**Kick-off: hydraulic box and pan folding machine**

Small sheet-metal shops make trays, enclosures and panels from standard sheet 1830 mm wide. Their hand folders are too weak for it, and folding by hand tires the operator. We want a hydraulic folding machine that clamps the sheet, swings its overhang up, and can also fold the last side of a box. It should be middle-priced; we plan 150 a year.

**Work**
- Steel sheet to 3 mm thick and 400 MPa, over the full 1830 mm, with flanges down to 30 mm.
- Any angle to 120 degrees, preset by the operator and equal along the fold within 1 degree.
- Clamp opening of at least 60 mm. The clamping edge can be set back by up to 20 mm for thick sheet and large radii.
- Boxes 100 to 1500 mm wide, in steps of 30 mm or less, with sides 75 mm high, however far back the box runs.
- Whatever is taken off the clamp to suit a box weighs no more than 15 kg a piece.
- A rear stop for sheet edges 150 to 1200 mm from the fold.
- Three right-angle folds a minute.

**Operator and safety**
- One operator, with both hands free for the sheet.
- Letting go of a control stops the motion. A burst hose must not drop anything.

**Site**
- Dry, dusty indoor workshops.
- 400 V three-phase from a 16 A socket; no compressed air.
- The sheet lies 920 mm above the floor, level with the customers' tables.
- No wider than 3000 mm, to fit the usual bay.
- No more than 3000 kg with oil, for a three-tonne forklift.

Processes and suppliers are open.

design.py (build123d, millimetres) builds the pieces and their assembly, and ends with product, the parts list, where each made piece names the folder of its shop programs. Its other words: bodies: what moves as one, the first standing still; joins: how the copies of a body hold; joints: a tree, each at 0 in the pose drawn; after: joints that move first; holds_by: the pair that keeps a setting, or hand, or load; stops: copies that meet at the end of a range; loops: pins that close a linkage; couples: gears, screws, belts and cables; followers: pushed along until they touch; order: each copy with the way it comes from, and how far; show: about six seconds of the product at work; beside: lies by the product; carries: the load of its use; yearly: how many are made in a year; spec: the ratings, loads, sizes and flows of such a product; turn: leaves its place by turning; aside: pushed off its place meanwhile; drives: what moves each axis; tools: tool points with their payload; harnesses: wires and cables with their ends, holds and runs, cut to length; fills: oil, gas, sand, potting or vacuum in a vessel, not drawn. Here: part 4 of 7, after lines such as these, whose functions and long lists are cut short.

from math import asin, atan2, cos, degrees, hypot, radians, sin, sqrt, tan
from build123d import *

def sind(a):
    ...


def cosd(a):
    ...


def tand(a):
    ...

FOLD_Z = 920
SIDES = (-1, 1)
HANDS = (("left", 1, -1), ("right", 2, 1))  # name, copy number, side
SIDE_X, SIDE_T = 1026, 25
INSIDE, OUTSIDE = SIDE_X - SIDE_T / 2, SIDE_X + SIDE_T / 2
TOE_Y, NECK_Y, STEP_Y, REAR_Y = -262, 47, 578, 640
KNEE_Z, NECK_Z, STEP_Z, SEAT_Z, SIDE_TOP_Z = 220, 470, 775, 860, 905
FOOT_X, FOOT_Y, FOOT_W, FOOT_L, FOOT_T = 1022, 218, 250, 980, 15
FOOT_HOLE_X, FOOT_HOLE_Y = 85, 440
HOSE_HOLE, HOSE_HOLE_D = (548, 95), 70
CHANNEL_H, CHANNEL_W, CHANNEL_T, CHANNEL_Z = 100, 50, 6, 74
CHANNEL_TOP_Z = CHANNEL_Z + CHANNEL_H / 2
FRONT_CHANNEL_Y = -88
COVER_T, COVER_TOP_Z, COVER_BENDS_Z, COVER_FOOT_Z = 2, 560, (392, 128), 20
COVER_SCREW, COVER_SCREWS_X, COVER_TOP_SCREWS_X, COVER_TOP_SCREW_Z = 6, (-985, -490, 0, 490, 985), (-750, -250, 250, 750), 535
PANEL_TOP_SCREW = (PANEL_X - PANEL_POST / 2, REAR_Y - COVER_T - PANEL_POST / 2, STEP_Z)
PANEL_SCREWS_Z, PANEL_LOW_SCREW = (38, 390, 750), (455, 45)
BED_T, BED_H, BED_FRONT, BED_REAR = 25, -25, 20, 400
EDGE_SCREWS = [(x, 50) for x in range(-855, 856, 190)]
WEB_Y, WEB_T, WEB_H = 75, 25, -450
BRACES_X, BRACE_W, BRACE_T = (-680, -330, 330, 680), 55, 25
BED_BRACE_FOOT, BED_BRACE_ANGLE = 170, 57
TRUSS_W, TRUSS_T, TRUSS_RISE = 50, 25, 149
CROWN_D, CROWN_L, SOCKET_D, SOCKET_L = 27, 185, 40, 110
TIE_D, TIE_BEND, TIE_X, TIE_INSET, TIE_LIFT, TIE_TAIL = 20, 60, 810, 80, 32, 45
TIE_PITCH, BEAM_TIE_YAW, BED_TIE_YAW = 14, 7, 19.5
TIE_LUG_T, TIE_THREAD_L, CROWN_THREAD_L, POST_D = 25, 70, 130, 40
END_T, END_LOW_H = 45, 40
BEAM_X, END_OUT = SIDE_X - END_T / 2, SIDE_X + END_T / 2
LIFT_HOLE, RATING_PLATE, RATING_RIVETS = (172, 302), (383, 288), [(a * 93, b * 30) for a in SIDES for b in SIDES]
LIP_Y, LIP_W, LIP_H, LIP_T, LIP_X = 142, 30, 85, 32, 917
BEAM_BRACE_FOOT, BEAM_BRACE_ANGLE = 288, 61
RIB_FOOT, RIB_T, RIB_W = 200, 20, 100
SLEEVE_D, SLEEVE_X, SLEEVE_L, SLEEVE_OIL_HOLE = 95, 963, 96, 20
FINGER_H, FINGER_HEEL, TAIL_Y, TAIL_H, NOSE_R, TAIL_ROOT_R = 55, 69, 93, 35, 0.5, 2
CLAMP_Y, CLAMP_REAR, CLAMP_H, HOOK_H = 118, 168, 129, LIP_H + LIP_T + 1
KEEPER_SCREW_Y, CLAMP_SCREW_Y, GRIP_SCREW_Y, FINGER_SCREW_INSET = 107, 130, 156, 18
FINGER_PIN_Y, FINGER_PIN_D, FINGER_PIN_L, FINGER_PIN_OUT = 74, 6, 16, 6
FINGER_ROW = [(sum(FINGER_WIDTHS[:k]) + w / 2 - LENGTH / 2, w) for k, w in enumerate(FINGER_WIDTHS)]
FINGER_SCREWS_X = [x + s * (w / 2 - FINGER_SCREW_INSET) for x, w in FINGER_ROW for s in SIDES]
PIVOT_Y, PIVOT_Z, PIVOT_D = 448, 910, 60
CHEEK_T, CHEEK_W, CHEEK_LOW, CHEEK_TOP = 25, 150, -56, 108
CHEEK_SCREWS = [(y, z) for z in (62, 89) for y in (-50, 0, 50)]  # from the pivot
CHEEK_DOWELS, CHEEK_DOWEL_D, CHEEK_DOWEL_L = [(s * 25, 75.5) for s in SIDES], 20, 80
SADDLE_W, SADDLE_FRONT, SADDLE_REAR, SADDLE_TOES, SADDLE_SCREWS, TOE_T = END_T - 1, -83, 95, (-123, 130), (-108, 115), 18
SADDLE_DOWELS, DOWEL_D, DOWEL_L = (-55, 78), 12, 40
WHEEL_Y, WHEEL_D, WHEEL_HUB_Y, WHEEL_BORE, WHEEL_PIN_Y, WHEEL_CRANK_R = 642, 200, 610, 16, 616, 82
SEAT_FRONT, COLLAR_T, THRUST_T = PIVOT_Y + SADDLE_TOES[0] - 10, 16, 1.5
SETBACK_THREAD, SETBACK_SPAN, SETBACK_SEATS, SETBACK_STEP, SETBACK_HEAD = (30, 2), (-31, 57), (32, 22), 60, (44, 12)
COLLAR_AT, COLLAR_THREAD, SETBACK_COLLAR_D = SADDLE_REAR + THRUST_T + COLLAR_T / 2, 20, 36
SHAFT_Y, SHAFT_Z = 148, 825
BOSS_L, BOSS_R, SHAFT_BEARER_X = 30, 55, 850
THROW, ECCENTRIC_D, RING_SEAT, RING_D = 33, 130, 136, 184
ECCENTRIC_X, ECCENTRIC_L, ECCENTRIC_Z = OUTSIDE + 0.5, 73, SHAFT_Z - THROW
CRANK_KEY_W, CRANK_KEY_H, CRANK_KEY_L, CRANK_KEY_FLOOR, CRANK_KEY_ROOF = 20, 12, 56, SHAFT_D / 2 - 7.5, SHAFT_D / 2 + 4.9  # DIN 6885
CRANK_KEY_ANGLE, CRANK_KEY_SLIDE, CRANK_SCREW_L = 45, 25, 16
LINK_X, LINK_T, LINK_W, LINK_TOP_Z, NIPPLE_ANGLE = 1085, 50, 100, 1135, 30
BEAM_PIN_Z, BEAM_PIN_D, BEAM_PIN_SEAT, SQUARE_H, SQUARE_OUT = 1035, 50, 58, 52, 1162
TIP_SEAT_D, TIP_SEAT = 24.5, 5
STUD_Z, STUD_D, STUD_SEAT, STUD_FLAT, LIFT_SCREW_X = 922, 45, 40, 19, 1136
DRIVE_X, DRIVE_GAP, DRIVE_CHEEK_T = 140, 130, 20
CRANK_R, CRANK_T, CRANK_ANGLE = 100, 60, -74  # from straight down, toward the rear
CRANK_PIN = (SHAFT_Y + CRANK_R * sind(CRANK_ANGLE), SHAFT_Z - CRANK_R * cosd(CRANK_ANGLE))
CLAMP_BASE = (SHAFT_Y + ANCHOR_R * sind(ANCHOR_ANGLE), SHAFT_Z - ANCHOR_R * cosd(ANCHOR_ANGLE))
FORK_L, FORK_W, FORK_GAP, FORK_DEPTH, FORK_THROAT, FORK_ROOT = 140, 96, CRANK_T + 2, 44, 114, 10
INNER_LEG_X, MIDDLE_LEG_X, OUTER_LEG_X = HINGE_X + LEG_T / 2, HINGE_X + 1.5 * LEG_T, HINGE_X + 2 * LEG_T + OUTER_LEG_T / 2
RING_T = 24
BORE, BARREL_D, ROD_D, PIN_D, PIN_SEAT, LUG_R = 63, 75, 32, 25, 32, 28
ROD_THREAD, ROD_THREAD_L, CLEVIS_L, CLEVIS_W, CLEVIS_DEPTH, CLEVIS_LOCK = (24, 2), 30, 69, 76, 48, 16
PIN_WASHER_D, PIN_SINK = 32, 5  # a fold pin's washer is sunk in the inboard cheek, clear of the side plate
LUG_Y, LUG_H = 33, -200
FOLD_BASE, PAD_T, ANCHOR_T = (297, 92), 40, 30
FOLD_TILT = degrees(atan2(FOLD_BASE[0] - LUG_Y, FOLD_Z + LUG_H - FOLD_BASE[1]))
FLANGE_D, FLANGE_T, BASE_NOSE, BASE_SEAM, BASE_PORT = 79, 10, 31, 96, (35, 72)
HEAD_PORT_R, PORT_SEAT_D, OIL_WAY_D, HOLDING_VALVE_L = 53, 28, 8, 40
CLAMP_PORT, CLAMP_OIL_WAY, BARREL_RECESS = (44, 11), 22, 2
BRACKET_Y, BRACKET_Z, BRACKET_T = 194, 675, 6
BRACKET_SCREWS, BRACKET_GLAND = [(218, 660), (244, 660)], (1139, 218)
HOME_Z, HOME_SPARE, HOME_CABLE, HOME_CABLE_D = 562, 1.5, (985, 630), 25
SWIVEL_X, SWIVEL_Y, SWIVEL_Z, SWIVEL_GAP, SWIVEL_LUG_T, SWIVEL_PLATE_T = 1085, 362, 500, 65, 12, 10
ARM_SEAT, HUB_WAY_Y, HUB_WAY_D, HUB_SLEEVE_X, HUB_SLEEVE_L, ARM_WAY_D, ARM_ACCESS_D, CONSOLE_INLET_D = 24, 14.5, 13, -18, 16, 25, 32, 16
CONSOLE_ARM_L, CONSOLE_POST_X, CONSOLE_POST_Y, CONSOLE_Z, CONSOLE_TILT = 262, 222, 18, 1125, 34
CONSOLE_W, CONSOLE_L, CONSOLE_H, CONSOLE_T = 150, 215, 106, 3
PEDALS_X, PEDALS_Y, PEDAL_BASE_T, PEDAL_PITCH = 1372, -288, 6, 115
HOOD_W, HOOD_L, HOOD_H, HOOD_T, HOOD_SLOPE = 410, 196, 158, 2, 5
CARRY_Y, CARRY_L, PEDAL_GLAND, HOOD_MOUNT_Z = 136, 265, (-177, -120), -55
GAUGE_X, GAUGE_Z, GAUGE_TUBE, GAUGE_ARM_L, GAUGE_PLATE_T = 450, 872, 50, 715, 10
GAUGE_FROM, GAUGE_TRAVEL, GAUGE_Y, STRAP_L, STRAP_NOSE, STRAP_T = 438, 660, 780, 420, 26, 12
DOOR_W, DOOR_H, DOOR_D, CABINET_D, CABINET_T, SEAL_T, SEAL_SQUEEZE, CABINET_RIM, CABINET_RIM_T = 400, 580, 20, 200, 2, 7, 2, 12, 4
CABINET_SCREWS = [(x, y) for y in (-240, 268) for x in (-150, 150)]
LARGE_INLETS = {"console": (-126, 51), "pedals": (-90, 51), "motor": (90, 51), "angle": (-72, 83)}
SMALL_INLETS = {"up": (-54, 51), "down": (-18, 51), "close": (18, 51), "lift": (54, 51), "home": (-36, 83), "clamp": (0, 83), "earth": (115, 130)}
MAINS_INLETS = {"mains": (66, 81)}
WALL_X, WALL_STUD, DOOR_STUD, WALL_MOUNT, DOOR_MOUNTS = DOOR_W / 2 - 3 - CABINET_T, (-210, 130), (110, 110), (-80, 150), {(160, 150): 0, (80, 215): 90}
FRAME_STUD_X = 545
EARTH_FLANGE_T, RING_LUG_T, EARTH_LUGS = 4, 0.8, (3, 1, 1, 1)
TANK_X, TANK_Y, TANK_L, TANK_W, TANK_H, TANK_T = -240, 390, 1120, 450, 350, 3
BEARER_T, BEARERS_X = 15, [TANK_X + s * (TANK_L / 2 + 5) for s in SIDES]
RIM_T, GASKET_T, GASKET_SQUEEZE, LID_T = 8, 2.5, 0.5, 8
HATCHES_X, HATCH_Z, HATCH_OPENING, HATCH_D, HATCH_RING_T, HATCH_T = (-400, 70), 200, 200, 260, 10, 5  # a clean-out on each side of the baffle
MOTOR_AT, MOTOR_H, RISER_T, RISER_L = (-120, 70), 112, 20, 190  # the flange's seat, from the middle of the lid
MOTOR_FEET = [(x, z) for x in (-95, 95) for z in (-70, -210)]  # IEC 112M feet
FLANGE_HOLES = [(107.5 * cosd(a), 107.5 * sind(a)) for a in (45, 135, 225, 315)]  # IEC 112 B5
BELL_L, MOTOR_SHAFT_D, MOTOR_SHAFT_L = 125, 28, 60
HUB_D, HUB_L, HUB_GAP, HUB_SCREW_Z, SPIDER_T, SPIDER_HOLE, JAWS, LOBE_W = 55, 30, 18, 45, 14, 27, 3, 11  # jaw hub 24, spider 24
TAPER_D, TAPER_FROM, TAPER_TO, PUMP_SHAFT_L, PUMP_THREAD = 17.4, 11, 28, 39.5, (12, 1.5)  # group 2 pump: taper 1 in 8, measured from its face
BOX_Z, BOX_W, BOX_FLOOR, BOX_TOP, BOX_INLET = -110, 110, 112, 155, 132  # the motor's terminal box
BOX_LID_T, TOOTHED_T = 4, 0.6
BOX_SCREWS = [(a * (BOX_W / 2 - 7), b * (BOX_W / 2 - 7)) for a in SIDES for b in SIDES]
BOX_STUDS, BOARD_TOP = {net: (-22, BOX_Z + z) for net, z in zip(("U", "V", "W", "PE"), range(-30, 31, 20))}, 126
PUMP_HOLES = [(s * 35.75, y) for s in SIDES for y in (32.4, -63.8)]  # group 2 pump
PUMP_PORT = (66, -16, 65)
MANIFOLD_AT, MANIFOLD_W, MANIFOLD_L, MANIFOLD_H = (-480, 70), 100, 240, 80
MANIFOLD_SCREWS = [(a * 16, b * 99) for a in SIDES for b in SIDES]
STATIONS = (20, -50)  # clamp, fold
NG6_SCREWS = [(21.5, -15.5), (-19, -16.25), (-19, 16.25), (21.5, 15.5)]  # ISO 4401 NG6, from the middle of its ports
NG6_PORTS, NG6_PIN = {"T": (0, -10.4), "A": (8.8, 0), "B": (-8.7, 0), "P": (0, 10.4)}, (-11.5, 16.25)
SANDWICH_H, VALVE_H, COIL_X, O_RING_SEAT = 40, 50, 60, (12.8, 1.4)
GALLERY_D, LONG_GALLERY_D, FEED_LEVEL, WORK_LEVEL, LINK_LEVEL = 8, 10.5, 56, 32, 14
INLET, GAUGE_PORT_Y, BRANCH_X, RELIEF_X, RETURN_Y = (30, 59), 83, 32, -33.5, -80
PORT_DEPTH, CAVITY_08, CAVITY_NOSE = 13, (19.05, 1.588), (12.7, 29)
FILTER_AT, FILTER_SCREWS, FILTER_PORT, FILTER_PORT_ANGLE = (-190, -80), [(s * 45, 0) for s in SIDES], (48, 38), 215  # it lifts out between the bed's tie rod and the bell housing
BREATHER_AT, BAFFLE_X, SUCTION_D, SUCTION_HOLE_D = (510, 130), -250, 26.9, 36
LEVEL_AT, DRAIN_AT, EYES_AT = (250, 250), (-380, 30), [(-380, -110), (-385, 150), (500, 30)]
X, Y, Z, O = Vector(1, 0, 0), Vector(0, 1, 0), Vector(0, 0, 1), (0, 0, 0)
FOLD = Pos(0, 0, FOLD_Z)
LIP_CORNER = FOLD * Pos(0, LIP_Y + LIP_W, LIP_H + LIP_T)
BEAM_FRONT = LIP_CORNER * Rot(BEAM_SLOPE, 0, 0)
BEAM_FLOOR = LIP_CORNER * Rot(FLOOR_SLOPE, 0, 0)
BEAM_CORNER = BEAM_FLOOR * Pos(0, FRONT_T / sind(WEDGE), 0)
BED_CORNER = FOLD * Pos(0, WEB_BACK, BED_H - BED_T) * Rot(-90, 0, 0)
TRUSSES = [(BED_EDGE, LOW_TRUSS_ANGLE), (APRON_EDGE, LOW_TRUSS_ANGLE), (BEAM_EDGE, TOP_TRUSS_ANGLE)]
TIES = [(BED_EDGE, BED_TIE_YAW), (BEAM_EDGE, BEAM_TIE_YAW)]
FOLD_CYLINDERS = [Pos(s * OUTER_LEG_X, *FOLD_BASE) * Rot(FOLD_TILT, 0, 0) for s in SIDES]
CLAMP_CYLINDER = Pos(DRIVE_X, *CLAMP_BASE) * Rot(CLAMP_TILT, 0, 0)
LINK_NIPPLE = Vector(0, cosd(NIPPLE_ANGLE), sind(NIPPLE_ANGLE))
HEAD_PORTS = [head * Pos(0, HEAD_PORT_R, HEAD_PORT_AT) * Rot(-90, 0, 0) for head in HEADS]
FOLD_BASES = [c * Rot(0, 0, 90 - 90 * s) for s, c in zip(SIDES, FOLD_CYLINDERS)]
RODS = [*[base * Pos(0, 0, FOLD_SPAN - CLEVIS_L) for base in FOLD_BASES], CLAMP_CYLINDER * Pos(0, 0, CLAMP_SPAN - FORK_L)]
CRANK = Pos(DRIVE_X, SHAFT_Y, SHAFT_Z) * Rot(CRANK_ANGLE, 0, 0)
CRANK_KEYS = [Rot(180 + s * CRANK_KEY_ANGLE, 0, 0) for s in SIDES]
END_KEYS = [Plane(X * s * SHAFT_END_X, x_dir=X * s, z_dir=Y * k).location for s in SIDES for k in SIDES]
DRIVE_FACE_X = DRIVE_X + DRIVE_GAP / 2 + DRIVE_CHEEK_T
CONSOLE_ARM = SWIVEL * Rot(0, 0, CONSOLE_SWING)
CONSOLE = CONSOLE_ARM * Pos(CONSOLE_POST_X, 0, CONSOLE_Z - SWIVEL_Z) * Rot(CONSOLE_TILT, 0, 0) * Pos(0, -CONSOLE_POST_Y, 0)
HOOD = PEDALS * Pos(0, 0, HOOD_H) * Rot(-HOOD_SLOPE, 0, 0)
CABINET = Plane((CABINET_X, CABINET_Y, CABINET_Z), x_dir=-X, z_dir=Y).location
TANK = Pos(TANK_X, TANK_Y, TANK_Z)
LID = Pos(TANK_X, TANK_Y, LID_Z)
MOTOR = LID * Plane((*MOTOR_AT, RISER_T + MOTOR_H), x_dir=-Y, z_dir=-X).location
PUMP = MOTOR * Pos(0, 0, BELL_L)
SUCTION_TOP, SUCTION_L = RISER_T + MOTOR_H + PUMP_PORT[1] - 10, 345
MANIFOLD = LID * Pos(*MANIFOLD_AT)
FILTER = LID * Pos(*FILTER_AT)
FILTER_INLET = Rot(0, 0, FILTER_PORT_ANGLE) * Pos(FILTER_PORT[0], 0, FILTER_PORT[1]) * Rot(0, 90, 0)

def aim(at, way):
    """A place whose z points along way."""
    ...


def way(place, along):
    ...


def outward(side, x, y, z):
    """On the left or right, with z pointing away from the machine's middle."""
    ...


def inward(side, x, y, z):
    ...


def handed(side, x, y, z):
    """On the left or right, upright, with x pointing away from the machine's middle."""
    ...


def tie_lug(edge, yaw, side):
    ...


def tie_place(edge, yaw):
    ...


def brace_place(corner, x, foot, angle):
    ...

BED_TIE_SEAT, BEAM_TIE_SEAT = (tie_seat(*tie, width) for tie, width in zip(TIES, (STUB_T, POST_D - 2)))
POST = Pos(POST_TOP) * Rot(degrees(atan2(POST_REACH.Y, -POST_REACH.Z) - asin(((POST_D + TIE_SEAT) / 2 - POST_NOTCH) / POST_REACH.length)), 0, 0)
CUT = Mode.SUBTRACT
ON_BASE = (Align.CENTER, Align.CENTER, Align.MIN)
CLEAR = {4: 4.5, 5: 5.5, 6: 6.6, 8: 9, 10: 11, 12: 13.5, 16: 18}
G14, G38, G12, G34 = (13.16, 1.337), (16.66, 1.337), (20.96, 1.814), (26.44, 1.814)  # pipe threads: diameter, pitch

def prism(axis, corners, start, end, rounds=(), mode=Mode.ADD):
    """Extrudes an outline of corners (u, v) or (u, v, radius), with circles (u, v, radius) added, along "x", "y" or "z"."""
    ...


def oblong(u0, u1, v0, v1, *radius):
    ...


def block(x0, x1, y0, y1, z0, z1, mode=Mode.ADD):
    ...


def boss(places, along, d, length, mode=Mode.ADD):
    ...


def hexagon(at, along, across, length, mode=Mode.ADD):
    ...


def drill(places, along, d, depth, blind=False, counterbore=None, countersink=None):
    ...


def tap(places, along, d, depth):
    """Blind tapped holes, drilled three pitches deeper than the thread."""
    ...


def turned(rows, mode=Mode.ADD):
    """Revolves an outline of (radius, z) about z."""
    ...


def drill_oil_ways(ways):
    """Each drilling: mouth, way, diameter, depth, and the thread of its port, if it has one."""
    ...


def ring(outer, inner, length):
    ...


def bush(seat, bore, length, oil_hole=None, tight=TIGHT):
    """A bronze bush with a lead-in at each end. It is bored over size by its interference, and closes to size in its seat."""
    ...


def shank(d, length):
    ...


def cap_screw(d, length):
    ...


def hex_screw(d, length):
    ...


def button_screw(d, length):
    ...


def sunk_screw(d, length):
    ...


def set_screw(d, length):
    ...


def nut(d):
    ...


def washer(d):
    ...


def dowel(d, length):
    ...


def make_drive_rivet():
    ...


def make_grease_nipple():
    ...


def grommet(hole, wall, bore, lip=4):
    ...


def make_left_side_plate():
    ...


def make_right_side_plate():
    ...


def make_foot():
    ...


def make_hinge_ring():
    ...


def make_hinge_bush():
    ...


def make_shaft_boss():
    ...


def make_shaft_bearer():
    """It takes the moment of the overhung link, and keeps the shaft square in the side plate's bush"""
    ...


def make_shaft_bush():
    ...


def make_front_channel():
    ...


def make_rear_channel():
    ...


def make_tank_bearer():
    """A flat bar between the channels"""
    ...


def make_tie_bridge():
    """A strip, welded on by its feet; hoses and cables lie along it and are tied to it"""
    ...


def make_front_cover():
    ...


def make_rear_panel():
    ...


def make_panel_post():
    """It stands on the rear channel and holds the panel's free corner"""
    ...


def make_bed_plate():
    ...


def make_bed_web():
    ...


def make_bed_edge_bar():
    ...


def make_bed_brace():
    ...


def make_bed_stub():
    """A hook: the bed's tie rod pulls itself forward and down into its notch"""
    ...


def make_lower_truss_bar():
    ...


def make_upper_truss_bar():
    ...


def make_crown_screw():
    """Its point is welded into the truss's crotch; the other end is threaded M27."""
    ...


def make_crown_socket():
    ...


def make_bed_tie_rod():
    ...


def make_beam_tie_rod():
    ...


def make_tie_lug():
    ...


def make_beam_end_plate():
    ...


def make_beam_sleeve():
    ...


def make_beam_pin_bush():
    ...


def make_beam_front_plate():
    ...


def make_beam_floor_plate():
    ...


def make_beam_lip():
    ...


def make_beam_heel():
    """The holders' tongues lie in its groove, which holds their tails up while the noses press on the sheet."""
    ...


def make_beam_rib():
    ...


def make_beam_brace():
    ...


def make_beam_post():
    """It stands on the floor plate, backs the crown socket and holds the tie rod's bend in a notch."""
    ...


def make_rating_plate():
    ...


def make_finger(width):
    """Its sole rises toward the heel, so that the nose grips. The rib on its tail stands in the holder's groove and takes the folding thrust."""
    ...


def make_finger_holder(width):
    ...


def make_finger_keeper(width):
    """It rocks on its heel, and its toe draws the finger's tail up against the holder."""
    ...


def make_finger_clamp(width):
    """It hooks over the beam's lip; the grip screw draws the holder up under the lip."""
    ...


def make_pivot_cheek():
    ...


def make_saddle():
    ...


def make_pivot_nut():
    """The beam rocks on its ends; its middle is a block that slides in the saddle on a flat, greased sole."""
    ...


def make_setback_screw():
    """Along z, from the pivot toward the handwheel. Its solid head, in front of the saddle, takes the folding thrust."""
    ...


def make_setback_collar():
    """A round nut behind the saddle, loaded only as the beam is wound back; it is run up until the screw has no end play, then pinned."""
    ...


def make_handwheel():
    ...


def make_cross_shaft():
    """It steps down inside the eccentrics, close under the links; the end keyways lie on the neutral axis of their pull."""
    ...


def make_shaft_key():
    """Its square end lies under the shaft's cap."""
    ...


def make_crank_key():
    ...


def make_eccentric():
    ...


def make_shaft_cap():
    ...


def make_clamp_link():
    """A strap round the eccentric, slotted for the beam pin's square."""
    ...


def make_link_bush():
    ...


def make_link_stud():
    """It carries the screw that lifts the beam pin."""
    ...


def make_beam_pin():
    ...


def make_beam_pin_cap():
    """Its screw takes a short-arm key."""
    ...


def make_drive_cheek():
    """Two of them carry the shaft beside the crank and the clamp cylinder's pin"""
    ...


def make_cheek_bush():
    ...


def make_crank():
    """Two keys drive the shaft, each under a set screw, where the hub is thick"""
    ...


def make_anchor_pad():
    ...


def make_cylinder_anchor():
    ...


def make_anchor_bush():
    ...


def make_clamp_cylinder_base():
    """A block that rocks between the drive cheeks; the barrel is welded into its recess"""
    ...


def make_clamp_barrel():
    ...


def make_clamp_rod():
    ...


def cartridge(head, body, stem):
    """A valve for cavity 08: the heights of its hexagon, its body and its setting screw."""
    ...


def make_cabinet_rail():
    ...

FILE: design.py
def make_motor():
    """IEC 112M B35; the shaft points along z from the flange's seat, the feet lie toward -y."""
    with BuildPart() as piece:
        turned([(0, -330), (90, -330), (110, -310), (110, -245), (96, -245), (96, -55), (75, -45), (75, -13), (125, -13), (125, 0), (90, 0), (90, 4), (0, 4)])
        with Locations((0, 0, -150)):
            with PolarLocations(102, 23, -20, 220, endpoint=True):
                Box(16, 3, 190)
        with Locations(*[(x, y, -330) for x in range(-70, 71, 20) for y in range(-70, 71, 20) if hypot(x, y) < 78]):  # the fan's inlet
            Box(16, 16, 6, mode=CUT)
        w = BOX_W / 2
        prism("y", oblong(-w, w, BOX_Z - w, BOX_Z + w, 6), 70, BOX_TOP)
        prism("y", oblong(5 - w, w - 5, BOX_Z + 5 - w, BOX_Z + w - 5, 20), BOX_FLOOR, BOX_TOP, mode=CUT)
        block(-36, -8, BOX_FLOOR, BOARD_TOP, BOX_Z - 42, BOX_Z + 42)
        boss([(x, BOARD_TOP, z) for x, z in BOX_STUDS.values()], Y, 5, 10)
        drill([(x, BOX_TOP, BOX_Z + z) for x, z in BOX_SCREWS], -Y, 5, 12)
        drill([(w, BOX_INLET, BOX_Z)], -X, 16, 5)
        for s in SIDES:
            block(s * 50, s * 113, -MOTOR_H, 12 - MOTOR_H, -230, -50)
            block(s * 50, s * 65, -MOTOR_H, -65, -230, -50)
        drill([(x, -MOTOR_H, z) for x, z in MOTOR_FEET], Y, 12, 12)
        drill([(*p, 0) for p in FLANGE_HOLES], -Z, 14.5, 13)
        drill([(0, 0, 4)], -Z, 30, 64)
    return piece.part


def make_terminal_box_lid():
    with BuildPart() as piece:
        prism("z", oblong(-BOX_W / 2, BOX_W / 2, -BOX_W / 2, BOX_W / 2, 6), 0, BOX_LID_T)
        chamfer(piece.edges().group_by(Axis.Z)[-1], 1.5)
        drill([(*p, 0) for p in BOX_SCREWS], Z, CLEAR[5], BOX_LID_T)
    return piece.part


def make_motor_shaft():
    with BuildPart() as piece:
        turned([(0, -60), (14.97, -60), (14.97, 0), (MOTOR_SHAFT_D / 2, 0), (MOTOR_SHAFT_D / 2, MOTOR_SHAFT_L), (0, MOTOR_SHAFT_L)])
        block(-4, 4, 10, 17, 8, MOTOR_SHAFT_L - 2)
    return piece.part


def make_bell_housing():
    with BuildPart() as piece:
        turned([(90.05, 0), (125, 0), (125, 18), (94, 18), (86, BELL_L), (18.27, BELL_L), (18.27, BELL_L - 8), (32, BELL_L - 8), (32, BELL_L - 14), (80, BELL_L - 14), (86, 4.5), (90.05, 4.5)])
        drill([(*p, 0) for p in FLANGE_HOLES], Z, 12, 18)
        drill([(*p, BELL_L) for p in PUMP_HOLES], -Z, 8, 14)
    return piece.part


def taper(at):
    """The pump shaft's radius so far from the pump's face."""
    return (TAPER_D - (at - TAPER_FROM) / 8) / 2


def jaw_hub(length):
    """Its face lies on z = 0, and its jaws stand up between every other pair of the spider's lobes."""
    half = 90 / JAWS
    apex, r = LOBE_W / 2 / sind(half), HUB_D / 2
    with BuildSketch() as jaws:
        with PolarLocations(apex, JAWS):
            Polygon((0, 0), (r, -r * tand(half)), (r, r * tand(half)), align=None)
        Circle(r - 0.2, mode=Mode.INTERSECT)
        Circle(SPIDER_HOLE / 2 + 3.5, mode=CUT)
    extrude(jaws.sketch, HUB_GAP - 2)
    boss([O], -Z, HUB_D, length)


def make_motor_hub():
    with BuildPart() as piece:
        jaw_hub(HUB_L)
        Hole(MOTOR_SHAFT_D / 2 + 0.01)
        block(-4.01, 4.01, 0, MOTOR_SHAFT_D / 2 + 3.3, -HUB_L, 0, CUT)  # keyed hub 28
        drill([Z * (HUB_SCREW_Z - MOTOR_SHAFT_L)], -Y, 8, HUB_D)
    return piece.part


def make_pump_hub():
    """The shaft's nut, sunk in its face, draws it onto the taper."""
    face = BELL_L - MOTOR_SHAFT_L - HUB_GAP
    seat, back = TAPER_TO + 1, TAPER_FROM + 1
    with BuildPart() as piece:
        jaw_hub(face - back)
        turned([(0, 0), (15, 0), (15, seat - face), (taper(seat), seat - face), (taper(back), back - face), (0, back - face)], CUT)
        block(-2.01, 2.01, 0, 9.8, -face, 0, CUT)
    return piece.part


def make_spider():
    """The pips on its lobes keep it midway between the hubs."""
    lobe, pips = (HUB_D - SPIDER_HOLE) / 2, HUB_D / 2 - 5
    with BuildPart() as piece:
        with BuildSketch():
            Circle(SPIDER_HOLE / 2 + 3)
            with PolarLocations((SPIDER_HOLE + lobe) / 2, 2 * JAWS, 90 / JAWS):
                Rectangle(lobe, LOBE_W)
            Circle(HUB_D / 2 - 0.5, mode=Mode.INTERSECT)
            Circle(SPIDER_HOLE / 2, mode=CUT)
        extrude(amount=SPIDER_T / 2, both=True)
        with PolarLocations(pips, 2 * JAWS, 90 / JAWS):
            Cylinder(2, HUB_GAP)
    return piece.part


def make_pump():
    """A group 2 gear pump with an elbow on each port: suction downward, delivery upward."""
    x, y, z = PUMP_PORT
    with BuildPart() as piece:
        prism("z", oblong(-45, 45, -74, 43, 9), 0, 18)
        prism("z", oblong(-44, 44, -66, 34, 34), 18, 105)
        boss([O], -Z, 36.5, 5)
        block(-x - 20, x + 20, y - 24, y + 16, z - 20, z + 20)
        drill([(*p, 0) for p in PUMP_HOLES], Z, CLEAR[8], 18)
        drill([(0, 0, -5)], Z, TAPER_D + 0.05, 75)
        boss([(0, 0, 29.95)], Z, 38.1, 22.1, CUT)
        drill([(-x, y - 24, z)], Y, G34[0], 16)
        drill([(x, y + 16, z)], -Y, G38[0], 13)
    return piece.part


def make_pump_shaft():
    r, d = TAPER_D / 2, PUMP_THREAD[0]
    with BuildPart() as piece:
        turned([*shank(d, PUMP_SHAFT_L), (d / 2, -TAPER_TO), (taper(TAPER_TO), -TAPER_TO), (r, -TAPER_FROM), (r, 30), (19, 30), (19, 52), (r, 52), (r, 69), (0, 69)])
        block(-2, 2, 6, 9.5, 2 - TAPER_TO, -2 - TAPER_FROM)
    return piece.part


def make_suction_pipe():
    with BuildPart() as piece:
        r = G34[0] / 2
        turned([(10.85, 0), (r, 0), (r, -20), (SUCTION_D / 2, -20), (SUCTION_D / 2, 20 - SUCTION_L), (r, 20 - SUCTION_L), (r, -SUCTION_L), (10.85, -SUCTION_L)])
    return piece.part


def make_strainer():
    with BuildPart() as piece:
        boss([O], -Z, 64, 95)
        hexagon(O, Z, 36, 14)
        drill([(0, 0, 14)], -Z, G34[0], 100)
    return piece.part


def make_return_filter():
    """Its cap unscrews, and the element comes out upward."""
    with BuildPart() as piece:
        turned([(0, -190), (14, -190), (14, -140), (32, -135), (32, 0), (36, 0), (36, 57), (28, 65), (0, 65)])
        hexagon(Z * 65, Z, 24, 10)
        prism("z", oblong(-56, 56, -14, 14, 10), 0, 10)
        boss([FILTER_INLET.position], way(FILTER_INLET, -Z), 32, FILTER_PORT[0])
        drill([FILTER_INLET.position], way(FILTER_INLET, -Z), G38[0], PORT_DEPTH)
        drill([(*p, 0) for p in FILTER_SCREWS], Z, CLEAR[8], 10)
    return piece.part


def make_breather():
    with BuildPart() as piece:
        turned([(0, -14), (G34[0] / 2, -14), (G34[0] / 2, 0), (18, 0), (18, 15), (35, 15), (35, 48), (28, 55), (0, 55)])
    return piece.part


def plug(d, length, across, head):
    with BuildPart() as piece:
        boss([O], -Z, d, length)
        hexagon(O, Z, across, head)
    return piece.part


def manifold_ways():
    w, l, d = MANIFOLD_W / 2, MANIFOLD_L / 2, GALLERY_D
    clamp, fold = ({name: (x, s + y) for name, (x, y) in NG6_PORTS.items()} for s in STATIONS)
    shafts = {FEED_LEVEL: [clamp["P"], fold["T"]], LINK_LEVEL: [clamp["T"], fold["P"]], WORK_LEVEL: [valve[name] for valve in (clamp, fold) for name in "AB"]}
    return [
        *[((*p, MANIFOLD_H), -Z, 7, MANIFOLD_H - level + 1, None) for level, ports in shafts.items() for p in ports],
        ((*INLET, MANIFOLD_H), -Z, 7, MANIFOLD_H - FEED_LEVEL + 1, G38),
        ((0, GAUGE_PORT_Y, MANIFOLD_H), -Z, 4, MANIFOLD_H - FEED_LEVEL, G14),
        ((-w, INLET[1], FEED_LEVEL), X, 10, w + INLET[0] + 4, CAVITY_08),
        ((0, l, FEED_LEVEL), -Y, d, l - clamp["P"][1] + 1, G14),
        ((0, l, LINK_LEVEL), -Y, LONG_GALLERY_D, l - fold["P"][1] + 4, G14),
        ((0, -l, FEED_LEVEL), Y, d, l + fold["T"][1] + 1, G38),
        ((RELIEF_X, -l, FEED_LEVEL), Y, d, l + INLET[1], G14),
        ((-w, RETURN_Y, FEED_LEVEL), X, 7, w, G14),
        *[((s * w, y, WORK_LEVEL), X * -s, d, w - 8, G38) for s in SIDES for y in STATIONS],
        *[((s * BRANCH_X, -l, WORK_LEVEL), Y, 7, l + STATIONS[1], G38) for s in SIDES],
    ]


def make_manifold():
    """Oil runs from the inlet through the clamp valve, then the fold valve, to the return; the relief valve bridges both."""
    with BuildPart() as piece:
        Box(MANIFOLD_W, MANIFOLD_L, MANIFOLD_H, align=ON_BASE)
        drill([(*p, MANIFOLD_H) for p in MANIFOLD_SCREWS], -Z, CLEAR[8], MANIFOLD_H, counterbore=(15, 9))
        tap([(x, s + y, MANIFOLD_H) for s in STATIONS for x, y in NG6_SCREWS], -Z, 5, 12)
        drill([(NG6_PIN[0], s + NG6_PIN[1], MANIFOLD_H) for s in STATIONS], -Z, 4, 5, blind=True)
        drill([(-MANIFOLD_W / 2, INLET[1], FEED_LEVEL)], X, *CAVITY_NOSE, blind=True)  # cavity 08
        drill_oil_ways(manifold_ways())
    return piece.part


def make_sandwich_valve():
    with BuildPart() as piece:
        Box(90, 46, SANDWICH_H, align=ON_BASE)
        hexagon((-60, 0, SANDWICH_H / 2), X, 24, 120)
        drill([(*p, 0) for p in NG6_SCREWS], Z, CLEAR[5], SANDWICH_H)
        drill([(*p, 0) for p in NG6_PORTS.values()], Z, 7, SANDWICH_H, counterbore=O_RING_SEAT)
    return piece.part


def make_solenoid_valve():
    with BuildPart() as piece:
        Box(70, 46, VALVE_H, align=ON_BASE)
        boss([(-103, 0, VALVE_H / 2)], X, 44, 206)
        for s in SIDES:
            block(s * COIL_X - 15, s * COIL_X + 15, -15, 15, 40, VALVE_H)
        drill([(s * COIL_X, 0, VALVE_H) for s in SIDES], -Z, 3, 8)
        drill([(*p, VALVE_H) for p in NG6_SCREWS], -Z, CLEAR[5], VALVE_H, counterbore=(9.5, 9))
        drill([(*p, 0) for p in NG6_PORTS.values()], Z, 7, 12, counterbore=O_RING_SEAT)
    return piece.part


def make_valve_plug():
    """EN 175301-803 form A, with its centre screw and a suppressor diode; the cable leaves along x."""
    with BuildPart() as piece:
        prism("z", oblong(-14, 14, -14, 14, 3), 0, 27)
        boss([(14, 0, 16)], X, 14, 18)
        turned([*shank(3, 6), (1.5, 27), (2.8, 27), (2.8, 29), (0, 29)])
    return piece.part


def make_relief_valve():
    return cartridge(14, 34, 48)


def make_pressure_gauge():
    with BuildPart() as piece:
        boss([O], -Z, G14[0], 12)
        hexagon(O, Z, 14, 26)
        boss([(0, -12, 54)], Y, 63, 30)
    return piece.part


# ---------------------------------------------------------------- assembly
SETBACK_SCREWS = [Pos(s * SIDE_X, PIVOT_Y, PIVOT_Z) * Rot(-90, 0, 0) * Rot(0, 0, 30) for s in SIDES]
TIE_LUGS = [tie_lug(edge, yaw, s) * Pos(0, 0, TIE_LIFT) * Rot(0, TIE_PITCH, 0) for edge, yaw in TIES for s in SIDES]
CROWNS = [edge * Pos(0, 0, SOCKET_D / 2) * Rot(90, 0, 0) for edge, _ in TRUSSES]
SLEEVES = [outward(s, SLEEVE_X, SHAFT_Y, BEAM_PIN_Z) * Rot(0, 0, 90 * s) for s in SIDES]
CHEEKS = [Pos(s * SIDE_X, PIVOT_Y, PIVOT_Z) * handed(k * s, END_T / 2, 0, 0) for k in (1, -1) for s in SIDES]
PINS = [*[outward(s, OUTER_LEG_X + CLEVIS_W / 2, *at) for at in (FOLD_BASE, (LUG_Y, FOLD_Z + LUG_H)) for s in SIDES], outward(1, DRIVE_X + FORK_W / 2, *CRANK_PIN)]
DRIVE_CHEEKS = [Pos(DRIVE_X + s * (DRIVE_GAP + DRIVE_CHEEK_T) / 2, SHAFT_Y, SHAFT_Z) for s in SIDES]
SHAFT_BOSSES, SHAFT_BEARERS = ([Pos(s * x, SHAFT_Y, SHAFT_Z) for s in SIDES] for x in (INSIDE - BOSS_L / 2, SHAFT_BEARER_X))
ANCHOR_PIN = outward(1, DRIVE_FACE_X, *CLAMP_BASE)
PIN_ENDS = [p * Pos(0, 0, -grip - 0.3) * Rot(180, 0, 0) for p, grip in [*[(p, CLEVIS_W - PIN_SINK) for p in PINS[:4]], (PINS[4], FORK_W), (ANCHOR_PIN, DRIVE_GAP + 2 * DRIVE_CHEEK_T)]]
BANJOS = [*HEAD_PORTS[:2], CLAMP_CYLINDER * Pos(0, *CLAMP_PORT) * Rot(-90, 0, 90), HEAD_PORTS[2] * Pos(0, 0, HOLDING_VALVE_L) * Rot(0, 0, 45)]
ELBOWS = [c * Pos(0, 0, BASE_PORT[1]) * Rot(-FOLD_TILT, 0, 0) * handed(s, BASE_PORT[0] + HOLDING_VALVE_L, 0, 0) for s, c in zip(SIDES, FOLD_CYLINDERS)]
HOLDING_VALVES = [*[p * aim(X * -HOLDING_VALVE_L, X) for p in ELBOWS], HEAD_PORTS[2]]
CUSHION_VALVES = [base * aim((0, *BASE_PORT), Y) for base in FOLD_BASES]

HOSE_ENDS = {
    **{name: MANIFOLD * outward(-1, MANIFOLD_W / 2, y, WORK_LEVEL) for name, y in zip(("lift", "left down"), STATIONS)},
    **{name: MANIFOLD * outward(1, MANIFOLD_W / 2, y, WORK_LEVEL) for name, y in zip(("close", "right up"), STATIONS)},
    **{name: MANIFOLD * aim((s * BRANCH_X, -MANIFOLD_L / 2, WORK_LEVEL), -Y) for name, s in zip(("right down", "left up"), SIDES)},
    "return": MANIFOLD * aim((0, -MANIFOLD_L / 2, FEED_LEVEL), -Y),
    "pressure": MANIFOLD * Pos(*INLET, MANIFOLD_H),
    "pump": PUMP * Pos(PUMP_PORT) * aim((0, 16, 0), Y),
    "filter": FILTER * FILTER_INLET,
}
GALLERY_PLUGS = [MANIFOLD * aim(*p) for p in (((0, MANIFOLD_L / 2, FEED_LEVEL), Y), ((0, MANIFOLD_L / 2, LINK_LEVEL), Y), ((RELIEF_X, -MANIFOLD_L / 2, FEED_LEVEL), -Y), ((-MANIFOLD_W / 2, RETURN_Y, FEED_LEVEL), -X))]
PANEL = CONSOLE * Pos(0, 0, CONSOLE_H)
DOOR = CABINET * Pos(0, 0, CABINET_D)
GLAND_TAB = Pos(*BRACKET_GLAND, BRACKET_Z + 2 - BRACKET_T)
GLANDS, SMALL_GLANDS, MAINS_GLANDS = ({name: CABINET * aim((x, 3 - DOOR_H / 2, z), -Y) for name, (x, z) in inlets.items()} for inlets in (LARGE_INLETS, SMALL_INLETS, MAINS_INLETS))
GLANDS.update(hood=HOOD * aim((PEDAL_GLAND[0], HOOD_L, PEDAL_GLAND[1]), Y), tab=GLAND_TAB * aim(O, -Z), box=MOTOR * aim((BOX_W / 2, BOX_INLET, BOX_Z), X))
WEB_GROMMET = aim((HOME_CABLE[0], WEB_Y + WEB_T / 2, HOME_CABLE[1]), Y)
CONSOLE_GROMMET = CONSOLE * Pos(0, CONSOLE_POST_Y, CONSOLE_T / 2)
HUB_SLEEVE = CONSOLE_ARM * aim((HUB_SLEEVE_X, HUB_WAY_Y, 0), X)
BOX_LID = MOTOR * Pos(0, BOX_TOP, BOX_Z) * Rot(-90, 0, 0)
VALVE_PLUGS = {name: MANIFOLD * Pos(s * COIL_X, y, MANIFOLD_H + SANDWICH_H + VALVE_H) for names, y in zip((("lift", "close"), ("down", "up")), STATIONS) for name, s in zip(names, SIDES)}
EARTH_STUDS = [CABINET * inward(1, WALL_X, *WALL_STUD), DOOR * Pos(*DOOR_STUD, -CABINET_T) * Rot(0, 180, 0), CONSOLE * Pos(0, -70, CONSOLE_T),
               Pos(FRAME_STUD_X, REAR_Y - CHANNEL_W / 2, CHANNEL_TOP_Z) * Rot(0, 0, -120)]
EARTH_WASHERS = [stud * Pos(0, 0, EARTH_FLANGE_T + lugs * RING_LUG_T) for stud, lugs in zip(EARTH_STUDS, EARTH_LUGS)]
TIE_MOUNTS = [CABINET * inward(1, WALL_X, *WALL_MOUNT), *[DOOR * Pos(*at, -CABINET_T) * Rot(0, 180, turn) for at, turn in DOOR_MOUNTS.items()],
              *[HOOD * Pos(x, HOOD_L - HOOD_T, HOOD_MOUNT_Z) * Rot(90, 0, 90) for x in (-PEDAL_PITCH, 0)]]
BRIDGES = {  # what each is welded to, and where
    **{name: ("Tank lid-1", LID * Pos(*at) * Rot(0, 0, 90)) for name, at in (("pump", (-250, -35)), ("lid", (200, -90)), ("lid end", (490, -90)), ("lid rear", (-110, 198)))},
    **{name: ("Tank shell-1", TANK * Pos(x, -TANK_W / 2, 100) * Rot(90, 0, 90)) for name, x in (("tank left", -100), ("tank right", 500))},
    **{name: ("Cabinet rail-1", CABINET * Pos(x, CABINET_SCREWS[0][1], -15) * Rot(180, 0, 0)) for name, x in (("motor", 130), ("clamp", 60), ("valves", -10), ("home", -80))},
    **{f"{name} foot": (f"Foot-{k}", handed(s, FOOT_X - 98, HOSE_HOLE[0] - 12, FOOT_T) * Rot(0, 0, 90)) for name, k, s in HANDS},
    "cheek": ("Drive cheek-2", outward(1, DRIVE_FACE_X, 170, 660)),
    "side": ("Right side plate-1", inward(1, INSIDE, 280, 450) * Rot(0, 0, 45)),
    "console": ("Right side plate-1", inward(1, INSIDE, 380, 240) * Rot(0, 0, 90)),
    **{name: ("Right side plate-1", outward(1, OUTSIDE, *at)) for name, at in (("coil", (420, 345)), ("loop", (460, 405)), ("cord", (510, 455)))},
    "pedals": ("Foot-2", Pos(FOOT_X - 98, HOSE_HOLE[0] + 22, FOOT_T) * Rot(0, 0, 90)),  # it takes the pull of the pedals' lead
}
GAUGE_STUDS = [Pos(s * GAUGE_X, GAUGE_Y, GAUGE_Z + GAUGE_TUBE / 2) for s in SIDES]
HATCHES = [TANK * aim((x, TANK_W / 2, HATCH_Z), Y) for x in HATCHES_X]
HATCH_COVERS = [hatch * Pos(0, 0, HATCH_RING_T + GASKET_T - GASKET_SQUEEZE) for hatch in HATCHES]
TANK_BOSSES = [TANK * aim((x, TANK_W / 2, z), Y) for x, z in (LEVEL_AT, DRAIN_AT)]

if __name__ == "__main__":

    def each(piece, places):
        return [place * piece for place in places]

    def in_groove(places, groove, share=0):
        return [place * Pos(0, 0, groove[0] + share * groove[1]) for place in places]

    def finger_row(piece, width):
        return [FOLD * Pos(x, 0, 0) * piece for x, w in FINGER_ROW if w == width]

    def truss(edge, angle):
        return [edge * Pos(0, TRUSS_RISE, TRUSS_T / 2) * Rot(0, 90 - 90 * s, 0) * Rot(0, 0, -angle) for s in SIDES]

    assembly = Compound(children=[
        *each(make_foot(), [handed(s, FOOT_X, FOOT_Y, 0) for s in SIDES]),  # Foot
        Pos(-SIDE_X, 0, 0) * make_left_side_plate(),  # Left side plate-1
        Pos(SIDE_X, 0, 0) * make_right_side_plate(),  # Right side plate-1
        *each(make_hinge_ring(), [FOLD * Pos(s * (OUTSIDE + RING_T / 2), 0, 0) for s in SIDES]),  # Hinge ring
        *each(make_hinge_bush(), [outward(s, INSIDE, 0, FOLD_Z) * Rot(0, 0, 90 * s) for s in SIDES]),  # Hinge bush
        *each(make_shaft_boss(), SHAFT_BOSSES),  # Shaft boss
        *each(make_shaft_bearer(), SHAFT_BEARERS),  # Shaft bearer
        *each(make_shaft_bush(), [inward(s, OUTSIDE, SHAFT_Y, SHAFT_Z) for s in SIDES]),  # Shaft bush
        *each(make_anchor_pad(), [Pos(s * OUTER_LEG_X, FOLD_BASE[0], FOOT_T) for s in SIDES]),  # Anchor pad
        *each(make_cylinder_anchor(), [Pos(s * OUTER_LEG_X, *FOLD_BASE) for s in SIDES]),  # Cylinder anchor
        *each(make_anchor_bush(), [outward(s, OUTER_LEG_X - ANCHOR_T / 2, *FOLD_BASE) for s in SIDES] + [CLAMP_CYLINDER * inward(s, DRIVE_GAP / 2 - 0.5, 0, 0) for s in SIDES]),  # Anchor bush
        Pos(0, FRONT_CHANNEL_Y, CHANNEL_Z) * make_front_channel(),  # Front channel-1
        Pos(0, REAR_Y, CHANNEL_Z) * Rot(0, 0, 180) * make_rear_channel(),  # Rear channel-1
        *each(make_tank_bearer(), [Pos(x, FRONT_CHANNEL_Y + CHANNEL_W, CHANNEL_TOP_Z) for x in BEARERS_X]),  # Tank bearer
        *each(make_cabinet_rail(), [CABINET * Pos(0, y, 0) for _, y in CABINET_SCREWS[::2]]),  # Cabinet rail
        *each(washer(12), [Pos(s * (FOOT_X + FOOT_HOLE_X), FOOT_Y + k * FOOT_HOLE_Y, FOOT_T) for s in SIDES for k in SIDES]),  # Foot washer
        *each(hex_screw(12, 16), [Pos(s * (FOOT_X + FOOT_HOLE_X), FOOT_Y + k * FOOT_HOLE_Y, FOOT_T + 2.5) for s in SIDES for k in SIDES]),  # Foot screw
        *each(grommet(HOSE_HOLE_D, SIDE_T, HOSE_HOLE_D - 6), [outward(s, SIDE_X, *at) for s in SIDES for at in (HOSE_HOLE, FOLD_BASE)] + [outward(1, SIDE_X, SWIVEL_Y, SWIVEL_Z)]),  # Grommet
        WEB_GROMMET * grommet(HOME_CABLE_D, WEB_T, 6),  # Web grommet-1
        *each(make_tie_bridge(), [place for _, place in BRIDGES.values()]),  # Tie bridge
        make_front_cover(),  # Front cover-1
        *each(button_screw(COVER_SCREW, 10), [aim((x, FRONT_CHANNEL_Y - COVER_T, CHANNEL_Z), -Y) for x in COVER_SCREWS_X] + [aim((x, WEB_Y - COVER_T, COVER_TOP_SCREW_Z), -Y) for x in COVER_TOP_SCREWS_X]),  # Cover screw
        Pos(0, REAR_Y, 0) * make_rear_panel(),  # Rear panel-1
        *each(button_screw(COVER_SCREW, 10), [aim((x, REAR_Y + COVER_T, z), Y) for x, z in [*[(-SIDE_X, z) for z in PANEL_SCREWS_Z], PANEL_LOW_SCREW]] + [Pos(PANEL_TOP_SCREW)]),  # Panel screw
        Pos(PANEL_TOP_SCREW) * Pos(0, 0, -COVER_T) * make_panel_post(),  # Panel post-1

        FOLD * make_bed_plate(),  # Bed plate-1
        FOLD * make_bed_web(),  # Bed web-1
        *each(make_bed_brace(), [brace_place(BED_CORNER, x, BED_BRACE_FOOT, BED_BRACE_ANGLE) for x in BRACES_X]),  # Bed brace
        Pos(BED_TIE_SEAT) * make_bed_stub(),  # Bed stub-1
        FOLD * make_bed_edge_bar(),  # Bed edge bar-1
        *each(cap_screw(12, 35), [FOLD * aim((x, y, BED_H - BED_T), -Z) for x, y in EDGE_SCREWS]),  # Edge bar screw
        *each(make_lower_truss_bar(), truss(*TRUSSES[0]) + truss(*TRUSSES[1])),  # Lower truss bar
        *each(make_upper_truss_bar(), truss(*TRUSSES[2])),  # Upper truss bar
        *each(make_crown_socket(), CROWNS),  # Crown socket
        *each(make_crown_screw(), [c * Pos(0, 0, TRUSS_W / cosd(angle) - TRUSS_RISE) for c, (_, angle) in zip(CROWNS, TRUSSES)]),  # Crown screw
        *each(washer(27), [c * Pos(0, 0, -4) for c in CROWNS]),  # Crown washer
        *each(nut(27), [c * Pos(0, 0, -27.8) for c in CROWNS]),  # Crown nut
        tie_place(*TIES[0]) * make_bed_tie_rod(),  # Bed tie rod-1
        tie_place(*TIES[1]) * make_beam_tie_rod(),  # Beam tie rod-1
        *each(make_tie_lug(), TIE_LUGS),  # Tie lug
        *each(nut(20), [p * aim((TIE_LUG_T / 2, 0, 0), X) for p in TIE_LUGS]),  # Tie nut

        *each(make_beam_end_plate(), [FOLD * Pos(s * SIDE_X, 0, 0) for s in SIDES]),  # Beam end plate
        *each(make_beam_sleeve(), SLEEVES),  # Beam sleeve
        *each(make_beam_pin_bush(), SLEEVES),  # Beam pin bush
        BEAM_FRONT * make_beam_front_plate(),  # Beam front plate-1
        BEAM_FLOOR * make_beam_floor_plate(),  # Beam floor plate-1
        LIP_CORNER * make_beam_lip(),  # Beam lip-1
        FOLD * make_beam_heel(),  # Beam heel-1
        BEAM_CORNER * Pos(0, RIB_FOOT, 0) * make_beam_rib(),  # Beam rib-1
        *each(make_beam_brace(), [brace_place(BEAM_CORNER, x, BEAM_BRACE_FOOT, BEAM_BRACE_ANGLE) for x in BRACES_X]),  # Beam brace
        POST * make_beam_post(),  # Beam post-1
        FOLD * Pos(END_OUT, *RATING_PLATE) * make_rating_plate(),  # Rating plate-1
        *each(make_drive_rivet(), [FOLD * Pos(END_OUT, *RATING_PLATE) * aim((1, *p), X) for p in RATING_RIVETS]),  # Drive rivet

        *finger_row(make_finger(76), 76),  # Finger 76
        *finger_row(make_finger(102), 102),  # Finger 102
        *finger_row(make_finger(127), 127),  # Finger 127
        *finger_row(make_finger(153), 153),  # Finger 153
        *finger_row(make_finger_holder(76), 76),  # Finger holder 76
        *finger_row(make_finger_holder(102), 102),  # Finger holder 102
        *finger_row(make_finger_holder(127), 127),  # Finger holder 127
        *finger_row(make_finger_holder(153), 153),  # Finger holder 153
        *finger_row(make_finger_keeper(76), 76),  # Finger keeper 76
        *finger_row(make_finger_keeper(102), 102),  # Finger keeper 102
        *finger_row(make_finger_keeper(127), 127),  # Finger keeper 127
        *finger_row(make_finger_keeper(153), 153),  # Finger keeper 153
        *finger_row(make_finger_clamp(76), 76),  # Finger clamp 76
        *finger_row(make_finger_clamp(102), 102),  # Finger clamp 102
        *finger_row(make_finger_clamp(127), 127),  # Finger clamp 127
        *finger_row(make_finger_clamp(153), 153),  # Finger clamp 153
        *each(dowel(FINGER_PIN_D, FINGER_PIN_L), [FOLD * Pos(x, FINGER_PIN_Y, FINGER_H - FINGER_PIN_OUT) for x, _ in FINGER_ROW]),  # Finger pin
        *each(cap_screw(10, 40), [FOLD * Pos(x, KEEPER_SCREW_Y, LIP_H - 11) for x in FINGER_SCREWS_X]),  # Keeper screw
        *each(washer(10), [FOLD * Pos(x, CLAMP_SCREW_Y, CLAMP_H) for x in FINGER_SCREWS_X]),  # Finger clamp washer
        *each(cap_screw(10, 65), [FOLD * Pos(x, CLAMP_SCREW_Y, CLAMP_H + 2) for x in FINGER_SCREWS_X]),  # Finger clamp screw
        *each(cap_screw(10, 25), [FOLD * Pos(x, GRIP_SCREW_Y, LIP_H + LIP_T + 25) for x, _ in FINGER_ROW]),  # Grip screw

        *each(make_saddle(), [Pos(s * SIDE_X, PIVOT_Y, PIVOT_Z) for s in SIDES]),  # Saddle
        *each(cap_screw(12, 40), [Pos(s * SIDE_X, PIVOT_Y + SADDLE_SCREWS[0], SEAT_Z + TOE_T) for s in SIDES]),  # Saddle screw
        *each(hex_screw(12, 30), [Pos(s * SIDE_X, PIVOT_Y + SADDLE_SCREWS[1], SEAT_Z + TOE_T) for s in SIDES]),  # Saddle bolt
        *each(dowel(DOWEL_D, DOWEL_L), [Pos(s * SIDE_X, PIVOT_Y + y, SEAT_Z - DOWEL_L / 2) for s in SIDES for y in SADDLE_DOWELS]),  # Saddle dowel
        *each(make_pivot_nut(), [handed(s, SIDE_X, PIVOT_Y, PIVOT_Z) for s in SIDES]),  # Pivot nut
        *each(make_setback_screw(), SETBACK_SCREWS),  # Setback screw
        *each(ring(38, SETBACK_SEATS[1] + 0.2, THRUST_T), [p * Pos(0, 0, SADDLE_REAR) for p in SETBACK_SCREWS]),  # Rear thrust washer
        *each(ring(SETBACK_HEAD[0], SETBACK_SEATS[0] + 1, THRUST_T), [p * Pos(0, 0, SADDLE_FRONT - THRUST_T) for p in SETBACK_SCREWS]),  # Front thrust washer
        *each(make_setback_collar(), [p * Pos(0, 0, COLLAR_AT) for p in SETBACK_SCREWS]),  # Setback collar
        *each(dowel(5, 35), [p * aim((-17.5, 0, COLLAR_AT), X) for p in SETBACK_SCREWS]),  # Collar pin
        *each(make_handwheel(), [p * Pos(0, 0, WHEEL_HUB_Y - PIVOT_Y) for p in SETBACK_SCREWS]),  # Handwheel
        *each(dowel(5, 40), [p * aim((-20, 0, WHEEL_PIN_Y - PIVOT_Y), X) for p in SETBACK_SCREWS]),  # Handwheel pin
        *each(make_pivot_cheek(), CHEEKS),  # Pivot cheek
        *each(dowel(CHEEK_DOWEL_D, CHEEK_DOWEL_L), [outward(s, SIDE_X - CHEEK_DOWEL_L / 2, PIVOT_Y + y, PIVOT_Z + z) for s in SIDES for y, z in CHEEK_DOWELS]),  # Cheek dowel
        *each(cap_screw(10, 30), [c * aim((CHEEK_T - 11, y, z), X) for c in CHEEKS for y, z in CHEEK_SCREWS]),  # Cheek screw
        *each(make_grease_nipple(), [outward(s, END_OUT + CHEEK_T, PIVOT_Y, PIVOT_Z) for s in SIDES] + [Pos(s * LINK_X, SHAFT_Y, ECCENTRIC_Z) * aim(LINK_NIPPLE * (RING_D / 2), LINK_NIPPLE) for s in SIDES]),  # Grease nipple
        *each(make_grease_nipple(), [inward(s, BEAM_X - CHEEK_T, PIVOT_Y, PIVOT_Z) for s in SIDES]),  # Pivot nipple

        *each(make_drive_cheek(), DRIVE_CHEEKS),  # Drive cheek
        *each(make_grease_nipple(), [p * aim(Y * BOSS_R, Y) for p in DRIVE_CHEEKS + SHAFT_BOSSES + SHAFT_BEARERS]),  # Shaft nipple
        *each(make_cheek_bush(), [p * outward(1, -DRIVE_CHEEK_T / 2, 0, 0) for p in DRIVE_CHEEKS + SHAFT_BEARERS]),  # Cheek bush
        Pos(0, SHAFT_Y, SHAFT_Z) * make_cross_shaft(),  # Cross shaft-1
        CRANK * make_crank(),  # Crank-1
        CRANK * outward(1, -CRANK_T / 2, 0, -CRANK_R) * bush(PIN_SEAT, PIN_D, CRANK_T),  # Crank bush-1
        *each(make_crank_key(), [CRANK * key * Pos(0, 0, CRANK_KEY_FLOOR) for key in CRANK_KEYS]),  # Crank key
        *each(set_screw(8, CRANK_SCREW_L), [CRANK * key * Pos(0, 0, CRANK_KEY_FLOOR + CRANK_KEY_H + CRANK_SCREW_L) for key in CRANK_KEYS]),  # Crank screw
        *each(make_shaft_key(), [Pos(0, SHAFT_Y, SHAFT_Z) * key for key in END_KEYS]),  # Shaft key
        *each(make_eccentric(), [handed(s, ECCENTRIC_X, SHAFT_Y, SHAFT_Z) for s in SIDES]),  # Eccentric
        *each(make_shaft_cap(), [outward(s, ECCENTRIC_X + ECCENTRIC_L, SHAFT_Y, SHAFT_Z) for s in SIDES]),  # Shaft cap
        *each(hex_screw(12, 35), [outward(s, ECCENTRIC_X + ECCENTRIC_L + 12, SHAFT_Y, SHAFT_Z) for s in SIDES]),  # Shaft cap screw
        *each(make_clamp_link(), [Pos(s * LINK_X, SHAFT_Y, ECCENTRIC_Z) for s in SIDES]),  # Clamp link
        *each(make_link_bush(), [outward(s, LINK_X - LINK_T / 2, SHAFT_Y, ECCENTRIC_Z) * Rot(0, 0, NIPPLE_ANGLE * s) for s in SIDES]),  # Link bush
        *each(make_link_stud(), [handed(s, LINK_X, SHAFT_Y, STUD_Z) for s in SIDES]),  # Link stud
        *each(hex_screw(24, 110), [Pos(s * LIFT_SCREW_X, SHAFT_Y, BEAM_PIN_Z - SQUARE_H / 2 - 15) for s in SIDES]),  # Lift screw
        *each(cap_screw(24, 110), [Pos(s * LINK_X, SHAFT_Y, BEAM_PIN_Z + SQUARE_H / 2 - TIP_SEAT + 110) for s in SIDES]),  # Pressure screw
        *each(nut(24), [Pos(s * x, SHAFT_Y, z) for x, z in ((LIFT_SCREW_X, STUD_Z + STUD_FLAT), (LINK_X, LINK_TOP_Z)) for s in SIDES]),  # Link nut
        *each(make_beam_pin(), [handed(s, SLEEVE_X, SHAFT_Y, BEAM_PIN_Z) for s in SIDES]),  # Beam pin
        *each(make_beam_pin_cap(), [inward(s, SLEEVE_X - 0.2, SHAFT_Y, BEAM_PIN_Z) for s in SIDES]),  # Beam pin cap
        *each(sunk_screw(12, 30), [inward(s, SLEEVE_X - 10.2, SHAFT_Y, BEAM_PIN_Z) for s in SIDES]),  # Beam pin screw

        CLAMP_CYLINDER * make_clamp_cylinder_base(),  # Clamp cylinder base-1
        CLAMP_CYLINDER * make_clamp_barrel(),  # Clamp barrel-1
        RODS[2] * make_clamp_rod(),  # Clamp rod-1
